We sell carp tackle under our own brand and have it made under contract. Our anglers want a small radio-controlled bait boat that carries bait and a rig out from the bank, drops them on a chosen spot and comes home.

1. Volume is 20,000 a year. It is a mid-priced product: cost matters, but leaks would cost us more.
2. It carries 1.5 kg of bait in one compartment and drops it on command. It must stay upright on calm water while carrying and dropping.
3. If the battery or radio fails, the bait stays aboard.
4. It makes about 1 m/s loaded and can turn on the spot.
5. It runs 3 hours on one charge. Our charger is for 7.4 V lithium packs and has an XT30 plug.
6. It obeys the handset at 400 m and takes our screw-on 2.4 GHz antenna (SMA, 1/4-36 thread).
7. It finds stored spots by satellite, reports the depth, shows lights fore and aft, and shows its charge without being opened.
8. It works in fresh water, rain and weed, from 0 to 40 °C.
9. It is no larger than 600 x 310 x 240 mm with the antenna off, and no heavier than 3 kg without bait.
10. One hand carries it. The grip must take a lift of 150 N.
11. The battery comes out on the bank without tools, with cold, wet fingers.
12. It stands upright on flat ground with nothing that turns touching the ground.
13. The maker is a plastics moulder with a small press shop. Assembly is by hand, with screwdrivers and a bench press. They have no two-material moulding and no plastic welding.

# The design

**Lifting bait on a small hull**

The hard requirement is the second one. The boat will weigh something over 2 kg, and 1.5 kg of bait has to leave it without rolling it over. I first choose how the bait leaves.

Doors in the bottom would be kindest to stability, because nothing is lifted. But they need a shaft open to the lake, about 130 x 120 mm for this load. That takes roughly a sixth of the waterplane from the middle of the hull, and adds doors that must close against grit. I choose a hopper that tips over the stern. The hull below it stays closed and the hopper needs no seal.

The price is a load that rises, so the hull must be wide. Roll stiffness goes with the cube of the beam: a tub 200 mm wide would have (200/256)³ = 48 % of the waterplane inertia of one 256 mm wide. I take the wide one, flat-bottomed, fullest aft, with sides nearly upright at the water. The rim makes the whole boat 280 mm wide. The waterplane is roughly 900 cm², so 1.5 kg sinks it about 17 mm. The battery goes forward, 204 mm ahead of the bait's centre, to balance the load. I estimate 20 mm of freeboard at the stern when full, and a metacentric height of 49 mm with the hopper shut. As the bait slides out it falls to about 4 mm, which is very little.

**Opening the hopper and keeping it shut**

The bait sits 90 mm ahead of the hinge, so it needs 1.5 x 9.81 x 0.09 = 1.32 N m, and the tray adds about 0.12. A servo could do this slowly, but it needs that torque at a sealed shaft. Two torsion springs need no power, and the user presses the tray shut ashore.

Each spring is 2.5 mm stainless wire, 14.4 mm in mean diameter, with 16.4 turns. Its rate is 180,000 x 2.5⁴/(64 x 14.4 x 16.4) = 465 N mm/rad. Wound 125 degrees when shut, the pair gives 2.0 N m. The tightest point is near 38 degrees open, where I estimate 7 % to spare. I don't go stronger, because the same springs throw an empty tray open with about 2 J. Two EVA foam buffers, 12 mm thick, take that blow at 105 degrees. The rear of the hopper has a 4.5 mm ledge, coves and three gussets for the same reason.

A hooked steel bolt laps the front rim by 1.9 mm. The return spring of its solenoid holds it there, so a dead battery leaves the bait aboard. Its nose is bevelled, so the tray clicks shut. The solenoid pulls it half way up: 3.2 mm at the plunger becomes about 6.1 mm at the nose. An empty tray is the worst case, since no bait holds it down. It pushes up with 1.9/0.169 = 11 N. With friction of 0.4 that is 4.5 N at the nose, 8.7 N at the plunger, and about 9.5 N with the return spring. The solenoid gives 16 N on a good pack and 12 N on a flat one.

**Two propellers and no rudder**

One propeller with a rudder cannot turn the boat on the spot, and for the same disc area it would be 34 x √2 = 48 mm across, so deeper in the weed. Two 34 mm propellers of opposite hand steer by their difference in speed.

Each sits directly on the shaft of a size 380 brushed motor. At 6,400 rpm, 20 mm of pitch gives 2.1 m/s before slip. Each propeller asks 0.009 N m under way and 0.010 N m at rest, against a rated 0.011 N m, so I fit no reducer; with so little in hand at rest, the motor's heat is to be tested. The motor's own bushes carry the thrust of about 3 N.

Motors inside the hull would need long, inclined shaft tubes. I hang them in pods, where the water cools them. A greased lip seal closes the shaft and an O-ring closes the cap. The leads leave through a hollow stem, and a soft rubber bung closes it round them, so a leaking pod does not flood the hull. Slotted guards surround the propellers. Boat and bait stand on the guards' skids and the keel, with the blades 21.5 mm off the ground.

The pair of motors takes 2 x 1.4 A x 7.4 V = 21 W, and the whole boat 25 W. Three hours need 75 Wh. A 7.4 V, 12 Ah pack holds 89 Wh.

**Keeping the inside dry**

At 20,000 a year hull, deck, hopper and hatch are injection moulded in ABS. Thermoformed shells would need their bosses, seal groove and hinge seats added by hand. Hull, deck and hopper have a main wall of 2.2 mm, and the deck's ribs are 1.1 mm. Nearly everything on the deck draws straight up. The four lamp holes don't, so they are drilled in a jig.

Deck and hull close on a 2.5 mm silicone cord, pressed to 1.9 mm by 20 screws from below. The small covers are moulded too. Hinge leaves, bolt and solenoid bracket are stamped from stainless sheet. Propellers are glass-filled nylon; latch parts and spring bushes are acetal.

The battery passes through a hatch with two quarter-turn knobs. The carrying bar crosses above the rear edge of the hatch, but clears the pack by 7.5 mm as it is lifted out. The bar is 8 mm steel on feet 128 mm apart. As a simple beam it sees 150 x 128/4 = 4,800 N mm, or 95 MPa, against a yield of 235. Each foot pulls on a 12 mm washer under the deck.

**Electrics and assembly**

One main board sits in a splash box. The satellite receiver and its compass hang under the foredeck, about 290 mm ahead of the motors. The depth transducer is bonded to the flat floor ahead of the pods, so no hole is needed. The toggle switch works a transistor and does not carry the motor current. Motor leads run aft along each side, and the deck's leads have 150 mm of slack.

Motors, lamps and all other soldered parts come with their leads on. A motor's leads are drawn up the stem and through the bung, which is then pressed in. Where a plug would not pass a hole, the leads end in loose contacts, which click into the plug afterwards.

Pods and guards go under the hull, cradle and box into it. The release and both hinges are built on the bench, the hinges standing open with their springs slack. The deck is fitted out and laid beside the hull, its leads are plugged in, and then it is screwed down. For service the same screws open the boat. A motor comes out with its pod cap, because its leads have a loop in the nose.

**Check against the brief**

1. Cost: not costed; pieces, moulds and assembly must be priced before release.
2. Payload and drop: missed as drawn, and to be tested once changed. The springs lift 1.5 kg with only an estimated 7 % to spare, which their tolerance can use up, so the new ones need more. The hopper holds about 1.1 litres level, so that weight must be dense bait or heaped. Pellets at about 0.7 kg a litre need 1.5/0.7 = 2.1 litres, so the hopper must grow, and its springs and the solenoid that frees it be worked out again. If bait sticks in the open hopper, I estimate the boat stays up only to about 1.35 kg; a full load stuck fast would capsize it. The hull must therefore be widened within the 30 mm of beam still allowed, at the price of drag and larger tools. Whether the rig leaves cleanly with the bait is to be tested.
3. Bait stays aboard without power: met, as the return spring alone keeps the bolt 1.9 mm over the rim. If the radio fails, the software must leave the solenoid off; that is to be tested.
4. Turning on the spot follows from the two drives. Speed: to be tested; I expect about 1.2 m/s.
5. Running time: 89/25 = 3.6 hours, met on the nominal capacity of a new, warm pack; at 0 °C it is to be tested. The pack has an XT30 socket.
6. Antenna thread: met. Range: to be tested.
7. Satellite receiver, sounder, four lamps and a charge window are fitted. Finding a spot and reporting the depth also depend on the software, and are to be tested.
8. Sealing and weed: to be tested. On a flat pack with a hot coil the solenoid falls to about 10 N against 9.5 N, which is thin: the new solenoid must pull harder, or the bolt rub less.
9. Size: 533 x 280 x 216 mm, met. Mass: 2.2 kg is my planning figure and my tally of the pieces is nearer 2.5 kg. Either meets 3 kg, but the boat must be weighed again with the wider hull and larger hopper.
10. Grip: the bar meets 150 N; the deck around its feet is to be tested. Carrying in one hand isn't shown: the bar stands 155 mm ahead of the bait's centre, so a loaded boat hangs stern down. The bar must move aft, by an amount still to be worked out.
11. Battery without tools: met. Turning the 12.5 mm knobs and pulling its small plug with cold, wet fingers are to be tested.
12. Standing on the ground: met, with the blades 21.5 mm clear.
13. Maker's limits: met in the mouldings, with one material in each and no plastic welds. Missed in assembly, which also needs gluing; I ask the buyer whether gluing by hand is allowed. Soldering and potting would miss it too, so all soldered parts, boards and battery plug included, are bought ready made with leads attached, and a rubber bung closes each pod's stem.

One weakness remains: the hopper has no damper, so a light load flies open and is thrown astern. Ashore a hook or lead could hit someone, so the hinge needs a rotary damper, soft enough for a full load still to tip. Its torque and its seat beside the springs have still to be worked out.

The model that follows does not yet have the larger hopper with its new springs and solenoid, the wider hull, the bar farther aft or the damper; all must be made and tested before release.

design.py (build123d, millimetres) builds the pieces and their assembly, and ends with product, the parts list, where each made piece names the folder of its shop programs. Its other words: bodies: what moves as one, the first standing still; joins: how the copies of a body hold; joints: a tree, each at 0 in the pose drawn; after: joints that move first; holds_by: the pair that keeps a setting, or hand, or load; stops: copies that meet at the end of a range; loops: pins that close a linkage; springs: their two ends; cables: drawn only; order: each copy with the way it comes from, and how far; show: about six seconds of the product at work; comes_out: pulls right out; along: threaded on before the wire is fixed; flexes: a piece that bends as the hinge; bends: pressed aside as the other moves; in_place: wound, tied or threaded where it sits; carries: the load of its use; yearly: how many are made in a year; spec: the ratings, loads, sizes and flows of such a product; turn: leaves its place by turning; drives: what moves each axis; tools: tool points with their payload. Part 1 of 3:

FILE: design.py
"""Radio-controlled bait boat with one stern hopper. x to port, y aft from the bow, z up from the floor."""
import functools
import math

from build123d import *


WALL, RIB_T = 2.2, 1.1  # hull, deck and hopper
COVE, RIB_COVE, COVE_RUN_OUT = WALL / 2, 0.6, 0.1  # radii of the inside corners between walls, and at the roots of ribs
SIDES = (1, -1)  # port, starboard
TAP_D, TAP_PILOT, TAP_CLEAR, BOSS_D = 2.9, 2.3, 3.3, 5.8  # thread-forming screws and their bosses
FINE_D, FINE_PILOT, FINE_CLEAR, FINE_BOSS_D = 2.2, 1.7, 2.5, 4.6
PIN_DRAFT = 0.55  # of the deep screw holes
M3_CLEAR, M4_CLEAR, M4_CORE = 3.4, 4.5, 3.3

# Outlines are the port halves of smooth closed curves, as (x, y) control points from bow to stern.
RIM = [(0, 5), (21, 11), (54, 39), (90, 87), (114, 150), (131, 225), (139, 305), (141, 390), (137, 470), (133, 512), (129, 540), (100, 540), (50, 540), (0, 540)]
RIM_Z = 128  # lower edge of the deck's skirt
RIM_SIDE = [(0, 0, 0.97, 0.5), (0.4, 9.3, 1, 0.5), (2.4, 11.8, 0.5, 1), (13, 12.1, 0, 1)]  # poles: (inset, height, share of the wall inward, downward)

# Joint of deck and hull, by insets from the rim
FLANGE_IN, RIM_SCREW_IN, RIM_SCREW_COUNT, RIM_SCREW_HOLE = 2.9, 5.5, 20, 3  # the bosses stand 0.7 off the groove, so only the tongue guides the deck
SEAL_IN, SEAL_D, SEAL_SQUEEZED, GROOVE_W, GROOVE_H, GROOVE_RIB, GROOVE_LEAD, TONGUE_W = 11.2, 2.5, 1.9, 3.2, 3.2, 1.1, 0.1, 1.8
TONGUE_COVE = [(0.9, -1.1), (1, -0.1), (1.9, 0.1)]  # poles: (half width, height over the deck's underside)
TONGUE_ROOTS = [(150, (182, 510), (9.7, 9.9)), (75, (520, 540), (9.7, 10.8))]  # (half width, from and to, the underside's height outboard and inboard)
FLANGE_TOP, HULL_IN = RIM_Z + WALL, SEAL_IN + GROOVE_W / 2 + GROOVE_RIB - WALL  # the hull's side runs up into the groove's inner rib

# Shoulders round the hopper: (y, half width at the rim, top)
SHOULDER = [(135, 94, 144), (185, 110, 155), (235, 120, 166), (285, 126, 174), (335, 129, 177.5), (385, 129.5, 177.5), (435, 127.5, 177), (485, 124.5, 174), (535, 120, 168)]
SHOULDER_FOOT, STERN_Y, STERN_LEAN = 136, 532, 12

# Shield-shaped foredeck: its edge, its foot in the rim, and its centre line as (y, z)
SHIELD = [(0, 15), (18, 21), (46, 45), (76, 86), (92, 118), (100, 135), (100, 160), (100, 215), (98, 262), (78, 289), (40, 295), (0, 296)]
SHIELD_FOOT = [(0, 9), (19, 15), (50, 41), (82, 84), (98, 118), (105, 135), (108, 160), (113, 217), (115, 270), (91, 309), (44, 319), (0, 321)]
SHIELD_LINE = [(0, 144), (66, 146), (132, 152.5), (198, 163.5), (264, 176), (330, 185)]
SHIELD_CROWN = 1200  # radius across
SHIELD_EDGE, SHIELD_BLEND, STERN_EDGE, POCKET_EDGE = 4, 6, 3, 1.5

# Three V steps; the top one is the hatch platform
PLATFORM_Y, PLATFORM_Z, PLATFORM_TILT = 258, 172, 4.5
STEPS = [  # (outline, drop under the platform)
    ([(0, 95), (13, 99), (25, 120), (46, 163), (68, 204), (82, 230), (86, 250), (70, 274), (0, 274)], -0.3),
    ([(0, 60), (14, 64), (28, 87), (48, 129), (67, 168), (76, 186), (76, 206), (50, 215), (0, 215)], 4.3),
    ([(0, 30), (15, 35), (32, 62), (53, 103), (71, 140), (77, 155), (74, 176), (50, 185), (0, 185)], 7.4),
]
RISER = [(-7.5, -9), (-2.3, -2.6), (-0.8, -0.3), (3.2, 0)]  # poles: (inset, height)
SUNK = [(0, 80), (50, 80), (84, 110), (86, 190), (87, 232), (84, 258), (66, 276), (34, 281), (0, 282)]  # where the platform lies in the shield
PIP_Y, PIP_LONG, PIP_R = 49, 7, 4.4
BLANK_X, BLANK_Y, BLANK_D, BLANK_TOP = 40, 321, 13, 178.3

# Bow lamps, each in a tapered housing behind a groove
LAMP_X, LAMP_Y, LAMP_Z, LAMP_TILT = 83, 169, 162.5, 3
PROW_Y, PROW_HALF = 140, 7
HOUSING = [(169, 8.4, 169.6), (198, 7.6, 171), (227, 5.8, 171.8), (256, 3.4, 171.6)]  # (y, half width, top)
LAMP_GROOVE_R, LAMP_GROOVE_LONG = 5.9, 44
TAIL_X, TAIL_Z = 99, 148  # stern lamps
LED_D, BEZEL_D, BEZEL_HEAD, BEZEL_SHANK, BEZEL_EDGE, BEZEL_LEAD, LAMP_HOLE = 8, 11, 1.5, 4, 0.5, 0.3, 9.8

# Pocket in the starboard shoulder; a level pad rises from its floor, with the window of the battery gauge
POCKET = [(-103, 459), (-106, 464), (-118, 473), (-135, 482), (-150, 465), (-150, 380), (-136, 368), (-121, 385), (-106, 406), (-104, 412), (-103, 420), (-103, 450)]
POCKET_X, POCKET_Z, POCKET_TILT = -115, 155.5, 27
WINDOW_Y, WINDOW_Z, WINDOW_W, WINDOW_L, WINDOW_H, WINDOW_LAP = 427, 159, 13, 18, 2, 2.5
WINDOW_PAD_H, WINDOW_PAD_IN = 11, 4  # inboard, the pad runs out in the floor
GAUGE_X, GAUGE_Z, GAUGE_W, GAUGE_L, GAUGE_PITCH, GAUGE_PLUG_X = -111, 143, 18, 44, 36, 4
BOARD_T, BOARD_CORNER, BOARD_HOLE = 1.6, 2, 2.7

# Hopper and its well
TRAY = [(0, 333), (36, 335), (66, 341), (80, 345), (80, 362), (79, 420), (77, 476), (76, 501), (50, 501), (0, 501)]
TRAY_WAIST = [(0, 342), (35, 343), (62, 346), (77, 349), (78, 365), (77, 420), (75.5, 468), (74.5, 486), (56, 486), (0, 486)]  # the step in the front wall keeps the rim stiff at the catch
TRAY_FLOOR = [(0, 349), (30, 350), (53, 353), (66, 356), (66, 371), (66, 415), (65, 458), (65, 474), (49, 474), (0, 474)]
WELL = [(0, 334), (36, 336), (65, 342), (78.5, 346), (78.5, 363), (77.5, 420), (76, 468), (75, 487), (56, 487), (0, 487)]
TRAY_TOP, TRAY_BOTTOM, TRAY_FILLET, TRAY_FOOT, LEDGE_Z, LEDGE_T, WELL_GAP = 182, 118, 8, 2, 174.5, 4.5, 1.5
LEDGE_ROUNDS = [(2, 5), (1.5, 1.2)]  # (outside, inside), where the ledge meets the wall and the lip
GUSSETS = [(0, 500.5, (472.5, 126)), (66, 499, (464, 146))]  # (x, aft edge, foot): they tie lip and ledge to the rear wall, on each side of the hinges
GUSSET_T, GUSSET_Z, GUSSET_HOLLOW = 2.8, 165, 3
TRAY_STOUT, TRAY_STOUT_Y = [(0.5, 2), (1, 1)], 440  # aft of here the top of the wall, and the lip, are so much thicker (at the side, astern), for the blow at the stop
TRAY_PADS, TRAY_PAD_D, TRAY_PAD_GAP = [(side * 45, 372) for side in SIDES], 5, 0.9  # the gap lets the hopper be pressed past its catch
STUD_X, STUD_Y, STUD_D, STUD_L, STUD_WASHER_T = (20, 49), 493, 3, 16, 0.5
NOTCH_HALF, NOTCH_Y, NOTCH_CORNER = 80, 468, 20

# Spring hinges under the ledge
LEAF_T, LEAF_BEND_R, LEAF_CORNER, EAR_R = 2, 2, 1, 5.6
TRAY_LEAF_HALF, TRAY_LEAF_GAP, TRAY_LEAF_FRONT, DRIVER_HALF, DRIVER_Y = 26, 9, 15, 8.8, -7.8  # its notch lets a driver down to the deck leaf's screws
DECK_LEAF_HALF, DECK_LEAF_GAP, DECK_LEAF_FRONT, DECK_LEAF_TAIL = 28.4, 16, 19.5, 24.6
DECK_LEAF_SCREWS, DECK_LEAF_PIPS, LEAF_PIP_H = [(side * 5.5, -12.5) for side in SIDES], [(side * 15, 6) for side in SIDES], 1.6
HINGE_X, HINGE_Y, HINGE_Z = sum(STUD_X) / 2, 503, LEDGE_Z - LEDGE_T - LEAF_T - TRAY_LEAF_GAP
SHELF_Z, SHELF_RIB_H, SHELF_RIB_KNEE, SHELF_RIB_RISE = HINGE_Z - DECK_LEAF_GAP - LEAF_T, 10.5, 495, 8  # aft of its knee a rib rises, to pass over the hull's groove
PIN_D, PIN_HOLE, PIN_HEAD_D, PIN_HEAD_H, PIN_GRIP, PIN_TIP, PIN_EDGE = 5, 5.2, 8, 1.8, 61.8, 2.4, 0.5
CLIP_GROOVE_D, CLIP_GROOVE_W, CLIP_T = 4, 0.75, 0.7  # DIN 6799, size 4
# The coils sit close on their bushes, which keep them off the tray leaf. The springs go slack just past the open stop, so the hinges are built and fitted open.
SPRING_WIRE, SPRING_R, SPRING_PITCH, SPRING_TURNS, SPRING_LEGS, SPRING_PRELOAD = 2.5, 7.2, 2.75, 16, (22, 12.5), 125
BUSH_D, BUSH_L, BUSH_BORE, BUSH_FLANGE_D, BUSH_FLANGE_T = 11.4, 25.7, 5.3, 2 * SPRING_R, 1.8  # two carry each spring, and keep its legs on the leaves; their flanges clear the tray leaf's bends
# Open, the rear lip lies on two buffers of firm EVA foam (0.4 MPa at a quarter), each stuck face down on its leaf's tail, inside a kerb of the deck.
# The blow of an empty hopper presses them to about half their thickness.
HOPPER_OPEN, BUFFER_W, BUFFER_L, BUFFER_T = 105, 52, 12, 12  # the rear wall then slopes 27 degrees
KERB_T, KERB_H, KERB_GAP = 1.3, 4.5, 0.3
HOPPER_PRESSED = -math.degrees(TRAY_PAD_GAP / (HINGE_Y - TRAY_PADS[0][1] + TRAY_PAD_D / 2))

# Catch: a flat, hooked bolt swings on the solenoid's bracket and reaches up through the deck into the teardrop housing
CATCH_Y, CATCH_Z, CATCH_R, CATCH_H, CATCH_FRONT, CATCH_BACK, CATCH_WALL = 322, 177.9, 8.5, 11, 17, 8.6, 1.6
SPINE_R, SPINE_H, SPINE_FRONT, SPINE_BACK, CATCH_SCREW = 4.4, 12, 13, 7.6, (0, -10.5)
CATCH_POST, CATCH_PIPS, CATCH_PIP_D, CATCH_PIP_H, CATCH_PAD = 4.1, [(side * 4.2, -1) for side in SIDES], 1.8, 2.5, 4.2
BOLT_T, BOLT_SLOT, BOLT_PLAY, BOLT_TOP, BOLT_NOSE, BOLT_BEVEL = 1.5, 1.9, 0.8, 7.6, 13.6, 60  # 1.9 of the nose lies over the hopper's rim; pulled up by it, the head stays clear of the housing
BOLT_NECK, BOLT_WAIST, BOLT_EYE_D, BOLT_EYE_SLOT, BOLT_SWING = 4, 7, 3.2, 1.6, 6.6  # the swing draws the nose back by 6.1
EYE_Y, EYE_Z, PIVOT_Y, PIVOT_Z, PIVOT_R = 325, 156.5, 332, 129, 4.5
BOLT_REACH = CATCH_Y + BOLT_NOSE - (EYE_Y + BOLT_NECK / 2)  # of the nose beyond the neck
SLOT_FRONT, SLOT_END = EYE_Y - BOLT_NECK / 2 - BOLT_REACH - 0.15, EYE_Y + BOLT_NECK / 2 + 0.03  # the whole head passes this slot in the deck
BOOT_Y, BOOT_W, BOOT_L, BOOT_WALL, BOOT_FLANGE, BOOT_H, BOOT_CUFF, BOOT_GRIP = (SLOT_FRONT + SLOT_END) / 2, 12, 17.6, 0.9, 1, 10.4, 1.4, 0.15  # 40 Shore A; it closes the slot from below
SOLENOID_L, SOLENOID_W, SOLENOID_H, SOLENOID_T, SOLENOID_AXIS, SOLENOID_HOLES, STROKE = 39, 28, 24, 1.6, 13.1, 20, 3.2
PLUNGER_D, PLUNGER_CONE, PLUNGER_CONE_L, PLUNGER_SPRING, PLUNGER_EYE, PLUNGER_END, LINK_PIN_D, PIVOT_PIN_L = 10, 3, 5, 7 + STROKE, 5.4, 9.6, 3, 24
SOLENOID_Y, SOLENOID_Z = EYE_Y - PLUNGER_EYE - PLUNGER_SPRING - SOLENOID_L / 2, EYE_Z - SOLENOID_AXIS
BRACKET_T, BRACKET_BEND_R, BRACKET_HALF, BRACKET_REACH, BRACKET_ENDS, BRACKET_H, LOCK_WASHER_T = 1.5, 1.5, 15.5, 29, (-15, 27), 21, 0.8
TAIL_HALF, TAIL_TAPER, TAIL_SLOT, TAIL_SLOT_FRONT = 9, 6, 2.3, 31  # the bracket's tail, with the ears for the pivot
BRACKET_SCREW_X, BRACKET_SCREW_Y, BRACKET_Z = 24, (-2, 21), SOLENOID_Z - BRACKET_T + BRACKET_H
BRACKET_SCREWS, BRACKET_PIPS = ([(side * BRACKET_SCREW_X, y) for side in SIDES for y in along] for along in (BRACKET_SCREW_Y, [sum(BRACKET_SCREW_Y) / 2]))
BRACKET_PIP_D, BRACKET_PIP_H, CLOSE_HOLE = 2.9, 2.5, 3.1  # two pips of the deck find the bracket, and close holes find the solenoid, each within 0.1

# Handle
HANDLE_X, HANDLE_Y, HANDLE_D, HANDLE_TOP, HANDLE_BEND_R, HANDLE_THREAD, HANDLE_DRILLED = 64, 258, 8, 211.5, 12, 10, 12.5
COLLAR_D, COLLAR_H, COLLAR_RING_D, COLLAR_RING_H, COLLAR_FLOOR, COLLAR_EDGE = 13.5, 16, 16, 2.5, 4, 0.5
COLLAR_SCREW_Z, COLLAR_SCREW_D, COLLAR_SCREW_L = 11.3, 2, 3  # on the starboard side of each collar; its tip holds the bar
PAD_UP, PAD_DOWN = 0.7, 2.9  # level seats on and under the platform
SOCKET_AT, SWITCH_AT = (-65, 226), (65, 226)
SOCKET_HOLE, SOCKET_FLATS, SWITCH_HOLE, SWITCH_W = 6.5, 11, 6.2, 7.9  # SMA bulkhead socket, 1/4-36; toggle bush M6 x 0.75
HANDLE_RING_D, HANDLE_RING_DEEP, HEAD_SEAL_T = 8.4, 1.15, 0.8  # an O-ring 5 x 1.5 seals deck to washer, a nylon washer seals the head

# Hatch, about its own middle, with z = 0 on the platform
HATCH_Y, HATCH_W, HATCH_L, HATCH_R, HATCH_T, HATCH_UNDER = 212, 79, 100, 7, 3, -1.7
EAR_W, EAR_FLAT, EAR_CORNER, EAR_TIP, EAR_TIP_T, EAR_RISE = 16, 56, 3, 62, 2, 25
SEAT_DEPTH, SEAT_GAP, OPENING_W, OPENING_L, OPENING_R, KEYWAY_W = 5.2, 0.8, 66, 87, 4, 10
BEAD_W, BEAD_H, FOAM_T, FOAM_HOLE, FOAM_SLOT = 1.4, 1.5, 3, 4.5, 3  # a raised rim sinks 1 into soft closed-cell foam, with 30 N in all
HATCH_LIP, HATCH_LIP_W, HATCH_LIP_L, HATCH_LIP_R = 4.5, OPENING_W - 0.6, OPENING_L - 2, 3.8
HATCH_RIB_T, HATCH_RIB_H, HATCH_RIB_X, EAR_RIB_H, EAR_RIB_X = 1.6, 9, 22, 5.2, 42.5
HATCH_LEAN = 13  # it lifts out forward, clear of the handle
LATCH_X, KNOB_D, KNOB_H, KNOB_NECK_D, KNOB_NECK_H = 48, 12.5, 7, 8.4, 1.8
KNOB_BAND, KNOB_FLUTES, FLUTE_D, FLUTE_DEEP = 2, 14, 1.5, 0.5  # grip for wet fingers
STEM_D, STEM_TAPER, STEM_FLATS, STEM_KEY, STEM_KEY_R, CAM_D, CAM_REACH, CAM_T, CAM_SOCKET, CAM_FLOOR = 5, 0.1, 3.8, 1.6, 3.6, 7.6, 11, 3, 2.4, 1.4
CAM_TOP, CAM_RAMP, CAM_LIFT = -SEAT_DEPTH - WALL, 5.2, 1.3  # a ramp of 14 degrees: 0.07 N m locks it

# Lower hull: a wide, flat tub with a slim keel that swells toward the stern, two runners and two propeller recesses
# It keeps its whole beam at the water, and is fullest aft, where the bait is lifted. With 1.5 kg the stern has 20 of freeboard; the metacentric height is 49 shut, and 4 as the bait slides out.
FLOOR_Z, TUB_DRAFT, KEEL_END = 58, 1.5, 521  # the draft is that of the upright side, over its whole height
HULL_BOTTOM = [(0, 105), (16, 109), (44, 131), (68, 170), (90, 232), (107, 298), (114, 360), (117, 410), (118, 470), (117, 502), (116, 526), (84, 526), (42, 526), (0, 526)]
TUB = [(0, 0, 0.9, 1), (0.35, 0.19, 0.85, 0.55), (1, 0.58, 1, 0.1), (1, 1, 1, 0.45)]  # poles of the side: (share of the way out, of the way up, of the wall as inset, as lift)
KEEL = [(45, 5, 122, 114), (100, 8, 96, 58), (155, 8, 71, 18), (210, 8, 65, 0.8), (265, 8, 65, 0.8), (320, 9, 65, 4),  # (y, half width, top, tip)
        (375, 16, 65, 4), (430, 32, 65, 4), (460, 38, 65, 4), (485, 41, 65, 4), (510, 41.5, 65, 4), (535, 41.5, 65, 4)]
FIN = [(1, 1, 1), (0.9, 0.5, 1), (0.66, 0.14, 0.9), (0.3, 0.02, 0.5), (0, 0, 0)]  # poles of keel and runners: (share of the half width, of the height, of the wall as inset)
RUNNER_X, RUNNER = 74, [(215, 5, 68, 61), (250, 6, 66, 52), (285, 6, 64, 48), (315, 6, 64, 51), (340, 5, 66, 60)]
TUNNEL = [(470, 12, 57), (486, 17, 63), (502, 18, 65), (518, 18, 65), (534, 18, 65)]  # (y, half width, top)

# Motor pods, about the middle of the motor's face
POD_X, POD_Y, POD_Z = 75, 458, FLOOR_Z - 19.5
POD_D, POD_BORE, POD_MOUTH, POD_BARREL, POD_TAPER, POD_NOSE = 35, 29.5, 5, 56, 1.1, 21
SADDLE_W, SADDLE_SPAN, SADDLE_RIM, SADDLE_TOP = 18.4, 37, 1.2, 17.5  # the saddle's rim bears on the hull
POD_GASKET_W, POD_GASKET_BORE, POD_GASKET_T = 15.8, 9.8, 3  # closed-cell sponge, squeezed to 2 with 35 N
POD_BOSSES, POD_BOSS_D, POD_BOSS_TOP, POD_STEM_Y, POD_STEM_D, POD_STEM_BORE, POD_STEM_TOP = (-53, -14), 6.4, 28, -42, 9, 5, 48
BUNG_H, BUNG_HEAD_D, BUNG_HEAD_H, BUNG_SQUEEZE = 10, 7.6, 1.5, 0.1  # the squeeze also closes the bung's holes on the leads
CAP_PLATE, CAP_FLANGE, CAP_LUG_X, RING_SEAT_D, RING_SEAT_L = 3, 2, 19.4, 31.6, 2.4
CONE_TIP, CONE_TIP_R, CONE_BULGE, CONE_WALL, CONE_WEB, CONE_WELL_D = 29.5, 4.3, 0.8, 1.8, 9.2, 6.3  # the cap tapers to the propeller's hub
MOTOR_D, MOTOR_L, MOTOR_BOSS_D, MOTOR_BOSS_H, MOTOR_SCREW_X = 27.7, 37.8, 10, 2, 8  # size 380
SHAFT_D, SHAFT_FLAT, SHAFT_THREAD = 2.3, 0.85, 3
LIP_SEAL_D, LIP_SEAL_L, LIP_SEAL_AT = 6, 3, CONE_TIP - 3.4
# At full throttle each propeller asks 0.009 N m under way and 0.010 at rest, seal included: 1.4 A, and 3 N of thrust at rest, 1.6 N at 1.2 m/s.
PROP_AT, PROP_PITCH, HUB_D, HUB_L, BLADES, BLADE_EDGE = 34, 20, 8, 7, 3, 0.6
PORT_HAND, STARBOARD_HAND = -1, 1
BLADE = [(2.6, 1.9, 2.0), (5.5, 3.2, 1.7), (8.5, 4.2, 1.4), (11.2, 4.5, 1.2), (14, 3.9, 1.1), (15.8, 2.8, 1.0), (17, 1.3, 0.9)]  # (radius, half width, thickness)
GUARD_Y, GUARD_Z, GUARD_R, GUARD_WALL, GUARD_L, GUARD_RAKE, GUARD_DRAFT = 491, 28.5, 22.5, 2.6, 52, 7.5, 1
GUARD_TOP, GUARD_WINDOW_Z, GUARD_WINDOW_H = FLOOR_Z - 1 - GUARD_Z, 8, 25
GUARD_LUG, GUARD_PITCH, GUARD_SCREWS = 7, 8.4, [(side * 29, end * 19) for side in SIDES for end in SIDES]

# Battery, main board and sensors
PACK_W, PACK_L, PACK_H, STRAP_W, STRAP_T = 38, 75, 68, 20, 1.5
CRADLE_Y, CRADLE_Z, CRADLE_H, CRADLE_WALL, CRADLE_RAMP, CRADLE_SCREWS = 209, FLOOR_Z + 8, 48, 2.2, 3, [(side * 26, end * 24) for side in SIDES for end in SIDES]
BOX_Y, BOX_Z, BOX_W, BOX_L, BOX_H, BOX_WALL, BOX_SCREWS = 308, FLOOR_Z + 9, 98, 70, 34, 1.8, [(side * 54, 0) for side in SIDES]
BOX_NOTCHES, BOX_NOTCH_W, BOX_NOTCH_H = (-26, 0, 26), 15, 28
MAIN_W, MAIN_L, MAIN_STAND, MAIN_SCREWS = 86, 58, 5, [(side * 39, end * 25) for side in SIDES for end in SIDES]
RADIO_AT, RADIO_W, RADIO_L, RADIO_H, RADIO_PLUG = (-32, -6), 18, 14.5, 2.4, (-38, -10)
SONAR_AT, SONAR_D = (-76, 365), 26
GPS_Y, GPS_Z, GPS_SCREWS = 130, 148, [(side * 17.5, 0) for side in SIDES]

SLOPE = math.tan(math.radians(PLATFORM_TILT))
UP, DOWN = (Align.CENTER, Align.CENTER, Align.MIN), (Align.CENTER, Align.CENTER, Align.MAX)
OVER, AFT, FORWARD = Rot(180, 0, 0), Rot(-90, 0, 0), Rot(90, 0, 0)  # where a piece's own z points: down, aft, forward


def platform_z(y):
    return PLATFORM_Z + (y - PLATFORM_Y) * SLOPE


def shield_z(x, y):
    (y0, z0), (y1, z1) = next(pair for pair in zip(SHIELD_LINE, SHIELD_LINE[1:]) if y <= pair[1][0])
    return z0 + (z1 - z0) * (y - y0) / (y1 - y0) - x * x / (2 * SHIELD_CROWN)


def whole(half):
    """Both halves of an outline, anticlockwise, so that the curve starts at the stern."""
    points = half + [(-x, y) for x, y in reversed(half) if x]
    return points[len(half) - 2:] + points[:len(half) - 2]


def inset(points, by):
    moved = []
    for a, b, c in zip(points[-1:] + points, points, points[1:] + points[:1]):
        m, n = (Vector(p[1] - q[1], q[0] - p[0]).normalized() for p, q in ((a, b), (b, c)))
        moved.append(tuple(Vector(b) + (m + n) * (by / (1 + m.dot(n))))[:2])
    return moved


def spans(points):
    """A closed uniform B-spline, as the poles of one cubic arc from each control point to the next."""
    p = [Vector(point) for point in points + points[:3]]
    return [[(a + b * 4 + c) / 6, (b * 2 + c) / 3, (b + c * 2) / 3, (b + c * 4 + d) / 6] for a, b, c, d in zip(p, p[1:], p[2:], p[3:])]


def ring(points):
    return Wire([Edge.make_bezier(*poles) for poles in spans(points)])


def row(points, by, z, rise=(0, 0)):
    """An outline's control points, inset, at height z; rise tilts them along x and y."""
    return [(x, y, z + rise[0] * x + rise[1] * y) for x, y in inset(points, by)]


def level(points, by, z, rise=(0, 0)):
    return ring(row(points, by, z, rise))


def stack(points, levels, rise=(0, 0)):
    """A solid through one outline at several (inset, z)."""
    return Solid.make_loft([level(points, by, z, rise) for by, z in levels], True)


def band(rows):
    """The faces that curve from the first outline to the last; those between are the curve's poles."""
    return [Face.make_bezier_surface(list(poles)) for poles in zip(*map(spans, rows))]


def curved(rows):
    return Solid(Shell([*band(rows), Face(ring(rows[0])), Face(ring(rows[-1]))]))


def rounds(rows, radii):
    """The poles of a round at each turn of a wall that runs straight from outline to outline."""
    def toward(here, there, r):
        return [p + (q - p) * min(0.45, r / (q - p).length) for p, q in zip(here, there)]

    rows = [[Vector(p) for p in points] for points in rows]
    return [[toward(corner, before, r), corner, toward(corner, after, r)] for before, corner, after, r in zip(rows, rows[1:], rows[2:], radii)]


def rim_plate(*levels):
    return stack(whole(RIM), levels)


def rim_band(low, high):
    """A wall that follows the rim, between two (outer inset, inner inset, z)."""
    return rim_plate(low[::2], high[::2]).cut(rim_plate(low[1:], high[1:]))


def arch(points, y, x=0):
    """A section across the boat: a smooth arch through the control points (x, z) of its port half, on a straight base."""
    poles = [(x + u, y, z) for u, z in points] + [(x - u, y, z) for u, z in reversed(points) if u]
    curve = Edge.make_bspline(poles, [0] * 3 + list(range(len(poles) - 2)) + [len(poles) - 3] * 3, 3)
    return Wire([curve, Edge.make_line(poles[-1], poles[0])])


def behind(y, z, lean):
    """All that lies aft of a plane through (y, z), whose top leans forward."""
    return Solid.make_box(400, 200, 400).moved(Pos(0, y, z) * Rot(lean, 0, 0) * Pos(-200, 0, -200))


def pegs(spots, d, tip, root, draft=0.7):
    """Round bosses or cores that are d across at the height tip, and widen toward root."""
    long, way = abs(root - tip), (0, 0, 1 if root > tip else -1)
    wide = d / 2 + long * math.tan(math.radians(draft))
    places = [Plane((x, y, tip), z_dir=way) for x, y in spots]
    return [Solid.make_cone(d / 2, wide, long, at) if draft else Solid.make_cylinder(d / 2, long, at) for at in places]


def about(spots, x, y):
    return [(x + u, y + v) for u, v in spots]


HATCH = Pos(0, HATCH_Y, platform_z(HATCH_Y)) * Rot(PLATFORM_TILT, 0, 0)
WINDOW = Pos(POCKET_X, WINDOW_Y, WINDOW_Z)
BOW_LAMPS = [Pos(side * LAMP_X, LAMP_Y, LAMP_Z) * Rot(90 - LAMP_TILT, 0, 0) for side in SIDES]
TAIL_LAMPS = [Pos(side * TAIL_X, STERN_Y - (TAIL_Z - SHOULDER_FOOT) * math.tan(math.radians(STERN_LEAN)), TAIL_Z) * Rot(STERN_LEAN - 90, 0, 0) for side in SIDES]
RIM_SCREWS = [tuple(level(whole(RIM), RIM_SCREW_IN, 0) @ (k / RIM_SCREW_COUNT))[:2] for k in range(RIM_SCREW_COUNT)]
HANDLE_FEET = [(side * HANDLE_X, HANDLE_Y) for side in SIDES]
HINGE_SCREWS, HINGE_PIPS = ([spot for side in SIDES for spot in about(spots, side * HINGE_X, HINGE_Y)] for spots in (DECK_LEAF_SCREWS, DECK_LEAF_PIPS))
STUDS = [(side * x, STUD_Y) for side in SIDES for x in STUD_X]
GAUGE_SCREWS = [(0, end * GAUGE_PITCH / 2) for end in SIDES]
POD_SCREWS = [(side * POD_X, POD_Y + y) for side in SIDES for y in POD_BOSSES]
POD_STEMS = [(side * POD_X, POD_Y + POD_STEM_Y) for side in SIDES]
GUARD_BOSSES = [spot for side in SIDES for spot in about(GUARD_SCREWS, side * POD_X, GUARD_Y)]


# Deck. Each form is the outside for w = 0, or the surface that lies w under it.

def blend(form, radius, above=0):
    """Rounds the creases that the last feature left, above a height."""
    form.part = Part([form.part.solid().fillet(radius, [edge for edge in form.edges(Select.NEW) if edge.center().Z > above])])


def round_foot(solid, radius):
    """Rounds the edges of a solid's lowest face."""
    return solid.fillet(radius, solid.faces().sort_by(Axis.Z)[0].edges())


def rim_form(w):
    return curved([row(whole(RIM), by + inward * w, RIM_Z + z - down * w) for by, z, inward, down in RIM_SIDE])


@functools.cache
def shoulder_form(w):
    rows = []
    for y, half, top in SHOULDER:
        high = top - SHOULDER_FOOT
        flank = [(half - w, SHOULDER_FOOT - w), (half - 3 - w, SHOULDER_FOOT + 0.42 * high - 0.45 * w), (half - 19 - 0.6 * w, SHOULDER_FOOT + 0.86 * high - 0.9 * w)]
        rows.append(arch(flank + [(half - 48, top - 0.6 - w), (half - 75, top - w), (0, top - w)], y))
    with BuildPart() as shoulders:
        add(Solid.make_loft(rows))
        add(behind(STERN_Y - w, SHOULDER_FOOT, STERN_LEAN), mode=Mode.SUBTRACT)
        blend(shoulders, max(STERN_EDGE - w, COVE), SHOULDER_FOOT + 1)
    return shoulders.part


def pocket_form(w):
    slope = math.tan(math.radians(POCKET_TILT))
    floor = POCKET_Z - slope * POCKET_X - w / math.cos(math.radians(POCKET_TILT))
    return stack(POCKET, [(-0.55 * w, floor), (-0.55 * w - 12, floor + 17)], (slope, 0))


def window_pad_form(w):
    with BuildPart() as pad:
        with BuildSketch(Plane.XY.offset(WINDOW_Z - w)):
            with Locations((POCKET_X + WINDOW_PAD_IN / 2, WINDOW_Y)):
                RectangleRounded(WINDOW_W + WINDOW_PAD_IN + 0.6 - 2 * w, WINDOW_L + 0.6 - 2 * w, 1.5 - 0.4 * w)
        extrude(amount=-WINDOW_PAD_H, taper=-3)
    return pad.part


def notch_form(w):
    """The gap between the shoulders at the stern, with their rounded corners and the shelf for the hinges."""
    def outline(half, front, z):
        r, end = NOTCH_CORNER - w, STERN_Y + 3 - (z - SHOULDER_FOOT) * math.tan(math.radians(STERN_LEAN)) - w
        side = half + w + 2
        with BuildSketch(Plane.XY.offset(z)) as gap:
            with BuildLine():
                Polyline((0, front - w), (half + w, front - w), (side, end - r))
                RadiusArc((side, end - r), (side + r, end), r)
                Polyline((side + r, end), (side + r, 560), (0, 560))
                mirror(about=Plane.YZ)
            make_face()
        return gap.sketch.face().outer_wire()

    shelf = Solid.make_loft([outline(NOTCH_HALF - 2, NOTCH_Y + 4, SHOULDER_FOOT - 4), outline(NOTCH_HALF + 3, NOTCH_Y - 4, TRAY_TOP + 5)])
    return round_foot(shelf.split(Plane.XY.offset(SHELF_Z - w)), COVE + w)


def shield_form(w):
    edge, foot = inset(whole(SHIELD), 0.6 * w), inset(whole(SHIELD_FOOT), 0.6 * w)
    low = [Vector(x, y, SHOULDER_FOOT - 0.85 * w) for x, y in foot]
    high = [Vector(x, y, shield_z(x, y) - 0.85 * w) for x, y in edge]
    over = [b + (b - a) * (2 / (b.Z - a.Z)) for a, b in zip(low, high)]
    flanks = Solid.make_loft([ring(low), ring(over), ring([(p.X, p.Y, PLATFORM_Z + 26) for p in over])], True)
    sky = []
    for y, _ in SHIELD_LINE:
        port, middle, starboard = (Vector(x, y, shield_z(x, y) - w) for x in (130, 0, -130))
        lid = Wire.make_polygon([starboard, (-130, y, PLATFORM_Z + 46), (130, y, PLATFORM_Z + 46), port], close=False)
        sky.append(Wire([Edge.make_three_point_arc(port, middle, starboard), *lid.edges()]))
    with BuildPart() as shield:
        add(flanks)
        add(Solid.make_loft(sky), mode=Mode.SUBTRACT)
        blend(shield, SHIELD_EDGE - w, SHOULDER_FOOT + 1)
    return shield.part


def lamp_housing_form(w, side):
    rows = [arch([(half - w + 2.2, top - 17 - w), (half - w + 1.2, top - 8 - 0.3 * w), (0.72 * (half - w), top - w - 0.4), (0, top - w + 0.2)], y, side * LAMP_X) for y, half, top in HOUSING]
    prow = arch([(PROW_HALF - w + 2.2, LAMP_Z - 14 - w), (PROW_HALF - w + 1.2, LAMP_Z - 13 - w), (0.72 * (PROW_HALF - w), LAMP_Z - 12.5 - w), (0, LAMP_Z - 12 - w)], PROW_Y, side * LAMP_X)
    return Solid.make_loft(rows).fuse(Solid.make_loft([prow, rows[0]]))


def lamp_groove_form(w, side):
    r = LAMP_GROOVE_R + w
    rows = [arch([(r + 1.4, LAMP_Z + 12), (r + 0.7, LAMP_Z - 1 - sink), (0.8 * r, LAMP_Z - r - sink), (0, LAMP_Z - r - sink - 0.3)], y, side * LAMP_X) for y, sink in ((LAMP_Y - LAMP_GROOVE_LONG, 3), (LAMP_Y + 4, 0))]
    return Solid.make_loft(rows).cut(behind(LAMP_Y + w, LAMP_Z, -LAMP_TILT))


def pip_form(w):
    with BuildPart() as pip:
        with BuildSketch():
            Ellipse(PIP_R - 0.55 * w, PIP_LONG - 0.55 * w)
            split(bisect_by=Plane.YZ)
        revolve(axis=Axis.Y)
    return pip.part.moved(Pos(0, PIP_Y, platform_z(PIP_Y) - STEPS[2][1] - 0.7 - w) * Rot(PLATFORM_TILT, 90, 0))


def hatch_outline(grow, reach=EAR_FLAT):
    with BuildSketch() as outline:
        RectangleRounded(HATCH_W + 2 * grow, HATCH_L + 2 * grow, HATCH_R + grow)
        RectangleRounded(2 * (reach + grow), EAR_W + 2 * grow, EAR_CORNER + grow)
    return outline.sketch


def opening_outline(grow):
    with BuildSketch() as outline:
        RectangleRounded(OPENING_W + 2 * grow, OPENING_L + 2 * grow, OPENING_R + grow)
        SlotCenterToCenter(2 * LATCH_X, KEYWAY_W + 2 * grow)
    return outline.sketch


def upright(sketch, place, under, high):
    """A sketch on a slanted face, drawn out along the mould's pull."""
    return Solid.extrude(sketch.face().moved(place * Pos(0, 0, -under)), (0, 0, high))


@functools.cache
def deck_form(w):
    with BuildPart() as form:
        add(shoulder_form(w))
        add(pocket_form(w), mode=Mode.SUBTRACT)
        if not w:
            blend(form, POCKET_EDGE, SHOULDER_FOOT)
        add(window_pad_form(w))
        add(notch_form(w), mode=Mode.SUBTRACT)
        if w:
            blend(form, COVE)
        add(shield_form(w))
        if not w:
            blend(form, SHIELD_BLEND, SHOULDER_FOOT + 1)
        add(rim_form(w))
        if not w:
            blend(form, COVE)
        for outline, drop in STEPS:
            add(curved([row(whole(outline), by + 0.6 * w, platform_z(0) - drop + z - w, (0, SLOPE)) for by, z in RISER]))
        add(stack(whole(SUNK), [(-0.4 * w, platform_z(0) - w), (-0.4 * w - 10, platform_z(0) - w + 10)], (0, SLOPE)), mode=Mode.SUBTRACT)
        add(round_foot(upright(hatch_outline(SEAT_GAP + w, EAR_FLAT + 1), HATCH, SEAT_DEPTH + w, 10), COVE + w / 2), mode=Mode.SUBTRACT)
        if w:
            blend(form, COVE)
        well_foot = Solid.make_box(156 + 2 * w, 150 + 2 * w, 17 + 2 * w, Plane((-78 - w, 337 - w, RIM_Z - 16 - w)))  # stock for the foot of the well
        add([pip_form(w), well_foot, *(lamp_housing_form(w, side) for side in SIDES)])
        add([lamp_groove_form(w, side) for side in SIDES], mode=Mode.SUBTRACT)
    return form.part


def well_form(w):
    gap, floor, waist = WELL_GAP + w, whole(TRAY_FLOOR), whole(WELL)
    levels = [level(floor, 2.5 - 0.6 * gap, TRAY_BOTTOM - gap), level(floor, -gap - 0.3, TRAY_BOTTOM + 2 - 0.6 * gap), level(waist, -gap - 0.6, LEDGE_Z - 7), level(waist, -gap - 1.6, TRAY_TOP + 4)]
    return Solid.make_loft(levels, True)


def well_wall():
    """The well and its wall, which hangs from the shoulders by a cove"""
    stock = lambda grow, top: Solid.make_box(176 + 2 * grow, 171 + 2 * grow, top - 107 + grow, Plane((-88 - grow, 322 - grow, 107 - grow)))
    with BuildPart() as around:
        add([shoulder_form(WALL).moved(Pos(0, 0, COVE_RUN_OUT)), stock(2, SHOULDER_FOOT)])
        add(well_form(WALL), mode=Mode.SUBTRACT)
        blend(around, COVE)
    return stock(0, TRAY_TOP).cut(around.part)


def tongue_coves():
    """The roots of the sealing tongue, along the sides and the stern, where the deck's underside is level"""
    coves = []
    for reach, (front, back), tops in TONGUE_ROOTS:
        outer, inner = ([row(whole(RIM), SEAL_IN - side * half, RIM_Z + top + up) for half, up in TONGUE_COVE] for side, top in zip(SIDES, tops))
        over = row(whole(RIM), SEAL_IN, RIM_Z + max(tops) + 1)
        hoop = Solid(Shell([face for run in (outer, [outer[-1], over], [over, inner[-1]], inner, [inner[0], outer[0]]) for face in band(run)]))
        coves += hoop.intersect(Solid.make_box(2 * reach, back - front, TRAY_TOP, Plane((-reach, front, 0)))).solids()
    return coves


def catch_outline(grow):
    with BuildSketch() as outline:
        with BuildLine():
            EllipticalCenterArc((0, 0), CATCH_R + grow, CATCH_FRONT + grow, start_angle=180, arc_size=180)
            EllipticalCenterArc((0, 0), CATCH_R + grow, CATCH_BACK + grow, start_angle=0, arc_size=180)
        make_face()
    return outline.sketch


def shelf_ribs():
    """Ribs from the well to the stern, deepest at the hinge screws, where the springs pry"""
    with BuildPart() as ribs:
        with BuildSketch(Plane.XY.offset(SHELF_Z - SHELF_RIB_H)):
            with Locations(*[(x, HINGE_Y) for x, _ in HINGE_SCREWS]):
                Rectangle(RIB_T, 52)
        extrude(amount=SHELF_RIB_H, taper=-0.7)
        add(behind(SHELF_RIB_KNEE, SHELF_Z - SHELF_RIB_H, SHELF_RIB_RISE - 90), mode=Mode.SUBTRACT)
    return ribs.part.solids()


def deck_bosses():
    """All the bosses, seats and ribs under the deck."""
    with BuildPart() as bosses:
        add(pegs(RIM_SCREWS, FINE_BOSS_D, FLANGE_TOP, FLANGE_TOP + 20))
        add(pegs(HINGE_SCREWS, BOSS_D, SHELF_Z - 11, SHELF_Z))
        add(shelf_ribs())
        add(pegs(about(BRACKET_SCREWS, 0, SOLENOID_Y), BOSS_D, BRACKET_Z, TRAY_TOP + 4))
        add(pegs(about(BRACKET_PIPS, 0, SOLENOID_Y), BRACKET_PIP_D, BRACKET_Z - BRACKET_PIP_H, TRAY_TOP + 4, PIN_DRAFT))
        with BuildSketch(Plane.XY.offset(BRACKET_Z + 1)):  # ribs that tie each pip to its two bosses
            with Locations(*about(BRACKET_PIPS, 0, SOLENOID_Y)):
                Rectangle(RIB_T, BRACKET_SCREW_Y[1] - BRACKET_SCREW_Y[0])
        extrude(amount=TRAY_TOP - BRACKET_Z, taper=-PIN_DRAFT)
        add(pegs(about(GPS_SCREWS, 0, GPS_Y), FINE_BOSS_D, GPS_Z + BOARD_T, PLATFORM_Z))
        add(pegs(about(GAUGE_SCREWS, GAUGE_X, WINDOW_Y), FINE_BOSS_D, GAUGE_Z + BOARD_T, PLATFORM_Z))
        for x, y in (*HANDLE_FEET, SOCKET_AT, SWITCH_AT):
            add(pegs([(x, y)], 16, platform_z(y) - PAD_DOWN, platform_z(y), 10))
        with BuildSketch(Plane.XY.offset(PLATFORM_Z - 10)):  # a rib behind each foot of the handle
            with Locations(*about(HANDLE_FEET, 0, 11)):
                Rectangle(80, RIB_T)
        extrude(amount=20, taper=-0.7)
        with BuildSketch(Plane.XY.offset(CATCH_Z - CATCH_PAD)):  # level seat for the boot
            with Locations((0, BOOT_Y)):
                RectangleRounded(BOOT_W + 1, BOOT_L + 6, 4)
        extrude(amount=CATCH_PAD, taper=-10)
        for (x, y), wide in ((SOCKET_AT, SOCKET_FLATS), (SWITCH_AT, SWITCH_W)):  # cheeks that keep socket and switch from turning
            with BuildSketch(Plane.XY.offset(platform_z(y) - PAD_DOWN - 2)):
                with Locations(*[(x + side * (wide / 2 + 0.2 + RIB_T / 2), y) for side in SIDES]):
                    Rectangle(RIB_T, 7)
            extrude(amount=2.5)
    return bosses.part.solids()


def deck_room():
    """The room under the deck, less the well, the sealing tongue and all bosses and ribs."""
    tongue_z, half = FLANGE_TOP + SEAL_SQUEEZED, TONGUE_W / 2
    with BuildPart() as room:
        add(deck_form(WALL))
        add([well_wall(), rim_band((SEAL_IN - half, SEAL_IN + half, tongue_z), (SEAL_IN - half - 0.4, SEAL_IN + half + 0.4, tongue_z + 26))], mode=Mode.SUBTRACT)
        add([*tongue_coves(), *deck_bosses()], mode=Mode.SUBTRACT)
    return room.part


def deck_openings():
    """All that goes through the deck along the mould's pull."""
    under = platform_z(HANDLE_Y) - PAD_DOWN
    with BuildPart() as openings:
        add(upright(opening_outline(0), HATCH, SEAT_DEPTH - BEAD_H, -BEAD_H - WALL - 0.5))
        with BuildSketch(Plane.XY.offset(WINDOW_Z)):
            with Locations((POCKET_X, WINDOW_Y)):
                RectangleRounded(WINDOW_W - 2 * WINDOW_LAP + 0.2, WINDOW_L - 2 * WINDOW_LAP + 0.2, 1)
        extrude(amount=-WALL - 0.5)
        with BuildSketch(Plane.XY.offset(CATCH_Z)):  # the aft end of this slot stops the bolt
            with Locations((0, BOOT_Y)):
                Rectangle(BOLT_SLOT, SLOT_END - SLOT_FRONT)
        extrude(amount=-CATCH_PAD - 1)
        for spots, d in ((HANDLE_FEET, M4_CLEAR), ([SOCKET_AT], SOCKET_HOLE), ([SWITCH_AT], SWITCH_HOLE)):
            add(pegs(spots, d, TRAY_TOP, PLATFORM_Z - 8, 0))
        add(pegs(HANDLE_FEET, HANDLE_RING_D, under + HANDLE_RING_DEEP, under - 0.5, 0))
    return openings.part


def deck_pilots():
    """The blind holes for thread-forming screws."""
    return [*pegs(about([CATCH_SCREW], 0, CATCH_Y), FINE_PILOT - 0.1, CATCH_Z + CATCH_POST - 7, CATCH_Z + CATCH_POST, PIN_DRAFT),
            *pegs(RIM_SCREWS, FINE_PILOT - 0.1, FLANGE_TOP + 6.4, RIM_Z, PIN_DRAFT),
            *pegs(HINGE_SCREWS, TAP_PILOT - 0.1, SHELF_Z - 9.3, SHELF_Z + 1, PIN_DRAFT),
            *[pegs([(x, SOLENOID_Y + y)], TAP_PILOT - 0.1, BRACKET_Z + (10 if y > 0 else 14), BRACKET_Z - 1, PIN_DRAFT)[0] for x, y in BRACKET_SCREWS],
            *pegs(about(GPS_SCREWS, 0, GPS_Y), FINE_PILOT - 0.15, GPS_Z + 11.3, GPS_Z, PIN_DRAFT),
            *pegs(about(GAUGE_SCREWS, GAUGE_X, WINDOW_Y), FINE_PILOT - 0.15, GAUGE_Z + 11.5, GAUGE_Z, PIN_DRAFT)]


def buffer_kerbs():
    """A low wall round the tail of each deck leaf, open toward the well"""
    wide, end = 2 * (DECK_LEAF_HALF - LEAF_BEND_R + KERB_GAP), HINGE_Y + DECK_LEAF_TAIL + KERB_GAP
    with BuildPart() as kerbs:
        for grow, long, draft, mode in ((KERB_T, BUFFER_L, 1, Mode.ADD), (0, 2 * BUFFER_L, -1, Mode.SUBTRACT)):
            with BuildSketch(Plane.XY.offset(SHELF_Z)):
                with Locations(*[(side * HINGE_X, end + grow) for side in SIDES]):
                    RectangleRounded(wide + 2 * grow, long, LEAF_CORNER + 0.1, align=(Align.CENTER, Align.MAX))
            extrude(amount=KERB_H, taper=draft, mode=mode)
    return kerbs.part


def deck_pads():
    """All that stands on the deck: blanks, seats, pips, kerbs and the rim of the hatch."""
    with BuildPart() as pads:
        add(pegs([(side * BLANK_X, BLANK_Y) for side in SIDES], BLANK_D, BLANK_TOP, BLANK_TOP - 3, 8))
        for (x, y), d in zip((*HANDLE_FEET, SOCKET_AT, SWITCH_AT), (14.5, 14.5, 10, 12)):
            add(pegs([(x, y)], d, platform_z(y) + PAD_UP, platform_z(y) - 1, 10))
        add(upright(catch_outline(-0.2), Pos(0, CATCH_Y, CATCH_Z), 2.8, 2.8))
        add(pegs(about([CATCH_SCREW], 0, CATCH_Y), FINE_BOSS_D, CATCH_Z + CATCH_POST, CATCH_Z - 1))
        add(pegs(about(CATCH_PIPS, 0, CATCH_Y), CATCH_PIP_D - 0.2, CATCH_Z + CATCH_PIP_H, CATCH_Z - 0.5, 1))
        add(pegs(HINGE_PIPS, TAP_CLEAR - 0.3, SHELF_Z + LEAF_PIP_H, SHELF_Z - 0.5, 2))
        add(buffer_kerbs())
        add(upright(opening_outline(BEAD_W), HATCH, SEAT_DEPTH - BEAD_H, -BEAD_H - 0.5))
    return pads.part.solids()


@functools.cache
def moulded_deck():
    with BuildPart() as deck:
        add(deck_form(0))
        add(deck_pads())
        add([deck_room(), well_form(0), deck_openings(), *deck_pilots()], mode=Mode.SUBTRACT)
    return deck.part


def make_deck():
    with BuildPart() as deck:
        add(moulded_deck())
        with Locations(*BOW_LAMPS, *TAIL_LAMPS):
            Cylinder(LAMP_HOLE / 2, 4 * WALL, mode=Mode.SUBTRACT)
    return deck.part


# Hull

def tub_form(w):
    """The sides rise from the flat bottom, gently at the bow and steeply aft, and stand nearly upright at the water."""
    top, bottom = inset(whole(RIM), HULL_IN), whole(HULL_BOTTOM)
    rows = []
    for out, up, inward, lift in TUB:
        points = [(a + (c - a) * out, b + (d - b) * out) for (a, b), (c, d) in zip(bottom, top)]
        rows.append(row(points, inward * w + TUB_DRAFT * (1 - up) * out, FLOOR_Z + (RIM_Z + 1 - FLOOR_Z) * up + lift * w))
    return round_foot(curved(rows), COVE + WALL - w)


def fin_form(rows, w, x=0):
    sections = [arch([(out * half - inward * w, top - (top - tip - 1.2 * w) * (1 - up)) for out, up, inward in FIN], y, x) for y, half, top, tip in rows]
    return Solid.make_loft(sections)


def keel_form(w):
    keel = fin_form(KEEL, w).cut(behind(KEEL_END - w, FLOOR_Z, -STERN_LEAN))
    return keel.fillet(COVE + WALL - w, keel.faces().sort_by(Axis.Y)[-1].edges().sort_by(Axis.Z)[:1])


def tunnel_form(w, side):
    return Solid.make_loft([arch([(half + 2 + w, FLOOR_Z - 12), (half - 1 + w, (FLOOR_Z + top) / 2 - 2 + 0.4 * w), (0.5 * (half + w), top + w), (0, top + 1.15 * w)], y - w, side * POD_X) for y, half, top in TUNNEL])


@functools.cache
def hull_form(w):
    with BuildPart() as form:
        add(tub_form(w))
        add(keel_form(w))
        blend(form, COVE + w / 2)
        add([fin_form(RUNNER, w, side * RUNNER_X) for side in SIDES])
        blend(form, COVE + w / 2)
        add([tunnel_form(w, side) for side in SIDES], mode=Mode.SUBTRACT)
        blend(form, COVE)
    return form.part

def hull_room():
    """The room in the hull, less its posts and sockets."""
    wall_in = HULL_IN + WALL + 0.1
    with BuildPart() as room:
        add(hull_form(WALL))
        add(rim_plate((wall_in, FLANGE_TOP - 0.8), (wall_in - 0.1, FLANGE_TOP + GROOVE_H + 1)))
        add([*pegs(about(CRADLE_SCREWS, 0, CRADLE_Y), BOSS_D, CRADLE_Z, FLOOR_Z),
             *pegs(about(BOX_SCREWS, 0, BOX_Y), BOSS_D, BOX_Z, FLOOR_Z),
             *pegs(GUARD_BOSSES, BOSS_D + 0.4, FLOOR_Z + 8.6, FLOOR_Z),
             *pegs(POD_SCREWS, POD_BOSS_D + 4.2, POD_Z + POD_BOSS_TOP + WALL, FLOOR_Z, 1),
             *pegs(POD_STEMS, POD_STEM_D + 3.6, FLOOR_Z + 12, FLOOR_Z, 1)], mode=Mode.SUBTRACT)
        fillet(room.edges(Select.NEW).filter_by_position(Axis.Z, FLOOR_Z, FLOOR_Z + WALL + 0.1), RIB_COVE)
        socket = pegs([SONAR_AT], SONAR_D + 3.4, FLOOR_Z + WALL + 4, FLOOR_Z, 1)[0]
        add(socket.cut(*pegs([SONAR_AT], SONAR_D + 0.3, FLOOR_Z - 1, FLOOR_Z + 9, 0.7)), mode=Mode.SUBTRACT)
    return room.part


@functools.cache
def make_hull():
    outer, inner, top = SEAL_IN - GROOVE_W / 2, SEAL_IN + GROOVE_W / 2, FLANGE_TOP + GROOVE_H
    with BuildPart() as hull:
        add(hull_form(0))
        add(rim_plate((FLANGE_IN, RIM_Z), (FLANGE_IN + 0.1, FLANGE_TOP)))
        blend(hull, COVE)
        add(rim_band((outer - GROOVE_RIB, outer + 0.05, FLANGE_TOP), (outer - GROOVE_RIB + GROOVE_LEAD, outer - 0.05, top)))
        add(rim_plate((inner - 0.05, FLANGE_TOP), (inner + 0.05, top)))
        add(pegs(GUARD_BOSSES, BOSS_D + 1, GUARD_Z + GUARD_TOP, FLOOR_Z + 1.8, 5))
        add(hull_room(), mode=Mode.SUBTRACT)
        add(pegs(RIM_SCREWS, RIM_SCREW_HOLE, FLANGE_TOP + 0.5, RIM_Z - 0.5, 0), mode=Mode.SUBTRACT)
        add(pegs(GUARD_BOSSES, TAP_PILOT, FLOOR_Z + 7, FLOOR_Z - 2, 0), mode=Mode.SUBTRACT)
        add(pegs(POD_SCREWS, POD_BOSS_D + 0.4, POD_Z + POD_BOSS_TOP, FLOOR_Z - 1, 1), mode=Mode.SUBTRACT)
        add(pegs(POD_SCREWS, TAP_CLEAR, POD_Z + POD_BOSS_TOP + WALL + 1, FLOOR_Z, 0), mode=Mode.SUBTRACT)
        add(pegs(POD_STEMS, POD_STEM_D + 0.6, FLOOR_Z + 13, FLOOR_Z - 1), mode=Mode.SUBTRACT)
        add(pegs(about(CRADLE_SCREWS, 0, CRADLE_Y) + about(BOX_SCREWS, 0, BOX_Y), TAP_PILOT, FLOOR_Z + 1.8, BOX_Z + 1, 0), mode=Mode.SUBTRACT)
    return hull.part


def make_rim_cord():
    with BuildPart() as cord:
        for path in level(whole(RIM), SEAL_IN, 0).edges():
            with BuildSketch(Plane(path @ 0, x_dir=(0, 0, 1), z_dir=path % 0)):
                Circle(SEAL_D / 2)
            sweep(path=path)
    return cord.part


# Hopper and hinges

def tray_form(w):
    share, floor = w / WALL, whole(TRAY_FLOOR)
    stout = lambda half, side, astern: whole([(x - share * side * (x > 60), y - share * astern) if y > TRAY_STOUT_Y else (x, y) for x, y in half])
    waist, lip = (stout(half, *more) for half, more in zip((TRAY_WAIST, TRAY), TRAY_STOUT))
    top, ledge_z = row(lip, 0.9 * w, TRAY_TOP + 0.2 * w), LEDGE_Z - (1 - share) * LEDGE_T
    rows = [row(floor, 2.5 * TRAY_FILLET, TRAY_BOTTOM + w), row(floor, TRAY_FOOT + 0.8 * w, TRAY_BOTTOM + w), row(waist, w, ledge_z), row(lip, 0.9 * w + 0.2, ledge_z), top]
    foot, cove, corner = rounds(rows, [TRAY_FILLET - w, *[outside + (inside - outside) * share for outside, inside in LEDGE_ROUNDS]])
    walls = [face for run in (foot, [foot[2], cove[0]], cove, corner, [corner[2], top]) for face in band(run)]
    return Solid(Shell([*walls, Face(ring(foot[0])), Face(ring(corner[0]), [ring(cove[2])]), Face(ring(top))]))


def tray_gusset(x, end, foot):
    with BuildPart() as gusset:
        with BuildSketch(Plane.XY.offset(TRAY_TOP)):
            with Locations((x, end)):
                Rectangle(GUSSET_T, end - foot[0] + 1, align=(Align.CENTER, Align.MAX))
        extrude(amount=foot[1] - TRAY_TOP, taper=PIN_DRAFT)
        with BuildSketch(Plane.YZ.offset(x)):
            with BuildLine():
                SagittaArc(foot, (end, GUSSET_Z), GUSSET_HOLLOW)
                Polyline((end, GUSSET_Z), (end, TRAY_TOP), (foot[0], TRAY_TOP), foot)
            make_face()
        extrude(amount=GUSSET_T, both=True, mode=Mode.INTERSECT)
    return gusset.part


@functools.cache
def make_hopper():
    with BuildPart() as hopper:
        add(tray_form(0))
        add([tray_gusset(side * x, end, foot) for x, end, foot in GUSSETS for side in (SIDES if x else [1])])
        add(pegs(TRAY_PADS, TRAY_PAD_D, TRAY_BOTTOM - WELL_GAP + TRAY_PAD_GAP, TRAY_BOTTOM + 1, 15))
        add(tray_form(WALL), mode=Mode.SUBTRACT)
        add(pegs(STUDS, M3_CLEAR, LEDGE_Z + 1, LEDGE_Z - LEDGE_T - 1, 0), mode=Mode.SUBTRACT)
    return hopper.part


TRAY_LEAF_STUDS = [(x - HINGE_X, STUD_Y - HINGE_Y) for x in STUD_X]


def ears(half, gap, t, bend_r, ear_r, hole_d):
    """A strip under a pin that lies along x, with an ear bent up at each side."""
    under = -gap - t
    with BuildPart() as fork:
        with BuildSketch(Plane.XZ.offset(ear_r)):
            with Locations((0, under)):
                RectangleRounded(2 * (half + t), -4 * under, bend_r + t, align=(Align.CENTER, Align.MIN))
            with Locations((0, -gap)):
                RectangleRounded(2 * half, -4 * under, bend_r, align=(Align.CENTER, Align.MIN), mode=Mode.SUBTRACT)
        extrude(amount=-2 * ear_r)
        with BuildSketch(Plane.YZ):
            Circle(ear_r)
            Rectangle(2 * ear_r, -under, align=(Align.CENTER, Align.MAX))
            Circle(hole_d / 2, mode=Mode.SUBTRACT)
        extrude(amount=half + 2 * t, both=True, mode=Mode.INTERSECT)
    return fork.part


def leaf(half, gap, front, back, holes, hole_d):
    """A hinge leaf about its pin."""
    with BuildPart() as piece:
        add(ears(half, gap, LEAF_T, LEAF_BEND_R, EAR_R, PIN_HOLE))
        with BuildSketch(Plane.XY.offset(-gap - LEAF_T)):
            with Locations((0, (back - front) / 2)):
                RectangleRounded(2 * (half - LEAF_BEND_R), back + front, LEAF_CORNER)
        extrude(amount=LEAF_T)
        add(pegs(holes, hole_d, -gap, -gap - LEAF_T, 0), mode=Mode.SUBTRACT)
    return piece.part


def make_tray_leaf():
    with BuildPart() as piece:
        add(leaf(TRAY_LEAF_HALF, TRAY_LEAF_GAP, TRAY_LEAF_FRONT, EAR_R, TRAY_LEAF_STUDS, STUD_D))
        with BuildSketch(Plane.XY.offset(-TRAY_LEAF_GAP)):
            with Locations((0, DRIVER_Y)):
                RectangleRounded(2 * DRIVER_HALF, TRAY_LEAF_FRONT, 2 * LEAF_CORNER, align=(Align.CENTER, Align.MAX))
        extrude(amount=-LEAF_T, mode=Mode.SUBTRACT)
    return piece.part


def make_deck_leaf():
    return leaf(DECK_LEAF_HALF, DECK_LEAF_GAP, DECK_LEAF_FRONT, DECK_LEAF_TAIL, DECK_LEAF_SCREWS + DECK_LEAF_PIPS, TAP_CLEAR)


def make_hinge_pin():
    with BuildPart() as pin:
        Cylinder(PIN_HEAD_D / 2, PIN_HEAD_H, align=UP)
        fillet(pin.edges().group_by(Axis.Z)[-1], PIN_EDGE)
        Cylinder(PIN_D / 2, PIN_GRIP + PIN_TIP, align=DOWN)
        chamfer(pin.edges().group_by(Axis.Z)[0], PIN_EDGE)
        with BuildSketch(Plane.XY.offset(-PIN_GRIP)):
            Circle(PIN_D)
            Circle(CLIP_GROOVE_D / 2, mode=Mode.SUBTRACT)
        extrude(amount=-CLIP_GROOVE_W, mode=Mode.SUBTRACT)
    return pin.part


def make_spring_bush():
    with BuildPart() as bush:
        add(pegs([(0, 0)], BUSH_D - 0.4, BUSH_L, 0, PIN_DRAFT))
        Cylinder(BUSH_FLANGE_D / 2, BUSH_FLANGE_T, align=UP)
        add(pegs([(0, 0)], BUSH_BORE, 0, BUSH_L + 1, PIN_DRAFT), mode=Mode.SUBTRACT)
    return bush.part


def make_buffer():
    with BuildPart() as buffer:
        with BuildSketch():
            RectangleRounded(BUFFER_W, BUFFER_L, LEAF_CORNER)
        extrude(amount=BUFFER_T)
    return buffer.part


# Each leg flares until its tip lies on its leaf.
SPRING_FLARES = [round(math.degrees(math.asin((gap - SPRING_WIRE / 2) / math.hypot(SPRING_R, leg)) - math.atan2(SPRING_R, leg)), 1) for leg, gap in zip(SPRING_LEGS, (DECK_LEAF_GAP, TRAY_LEAF_GAP))]
SPRING_WRAP = round(360 * SPRING_TURNS + 180 - sum(SPRING_FLARES), 1)


def spring_path():
    """Lower leg, coil and upper leg of the torsion spring, about x; both legs point forward."""
    long = SPRING_PITCH * SPRING_WRAP / 360
    coil = Edge.make_helix(SPRING_PITCH, long, SPRING_R).moved(Rot(0, 90, 0) * Pos(0, 0, -long / 2) * Rot(0, 0, SPRING_FLARES[0]))
    first, last = (Vector(0, (coil % end).Y, (coil % end).Z).normalized() * leg for end, leg in enumerate(SPRING_LEGS))
    return [Edge.make_line(coil @ 0 - first, coil @ 0), coil, Edge.make_line(coil @ 1, coil @ 1 + last)]


def make_hinge_spring():
    first, coil, last = spring_path()
    steps = round(SPRING_WRAP / 180)
    path = Wire([first, *(coil.trim(k / steps, (k + 1) / steps) for k in range(steps)), last])
    with BuildPart() as spring:
        with BuildSketch(Plane(path @ 0, z_dir=path % 0)):
            Circle(SPRING_WIRE / 2)
        sweep(path=path)
    return spring.part
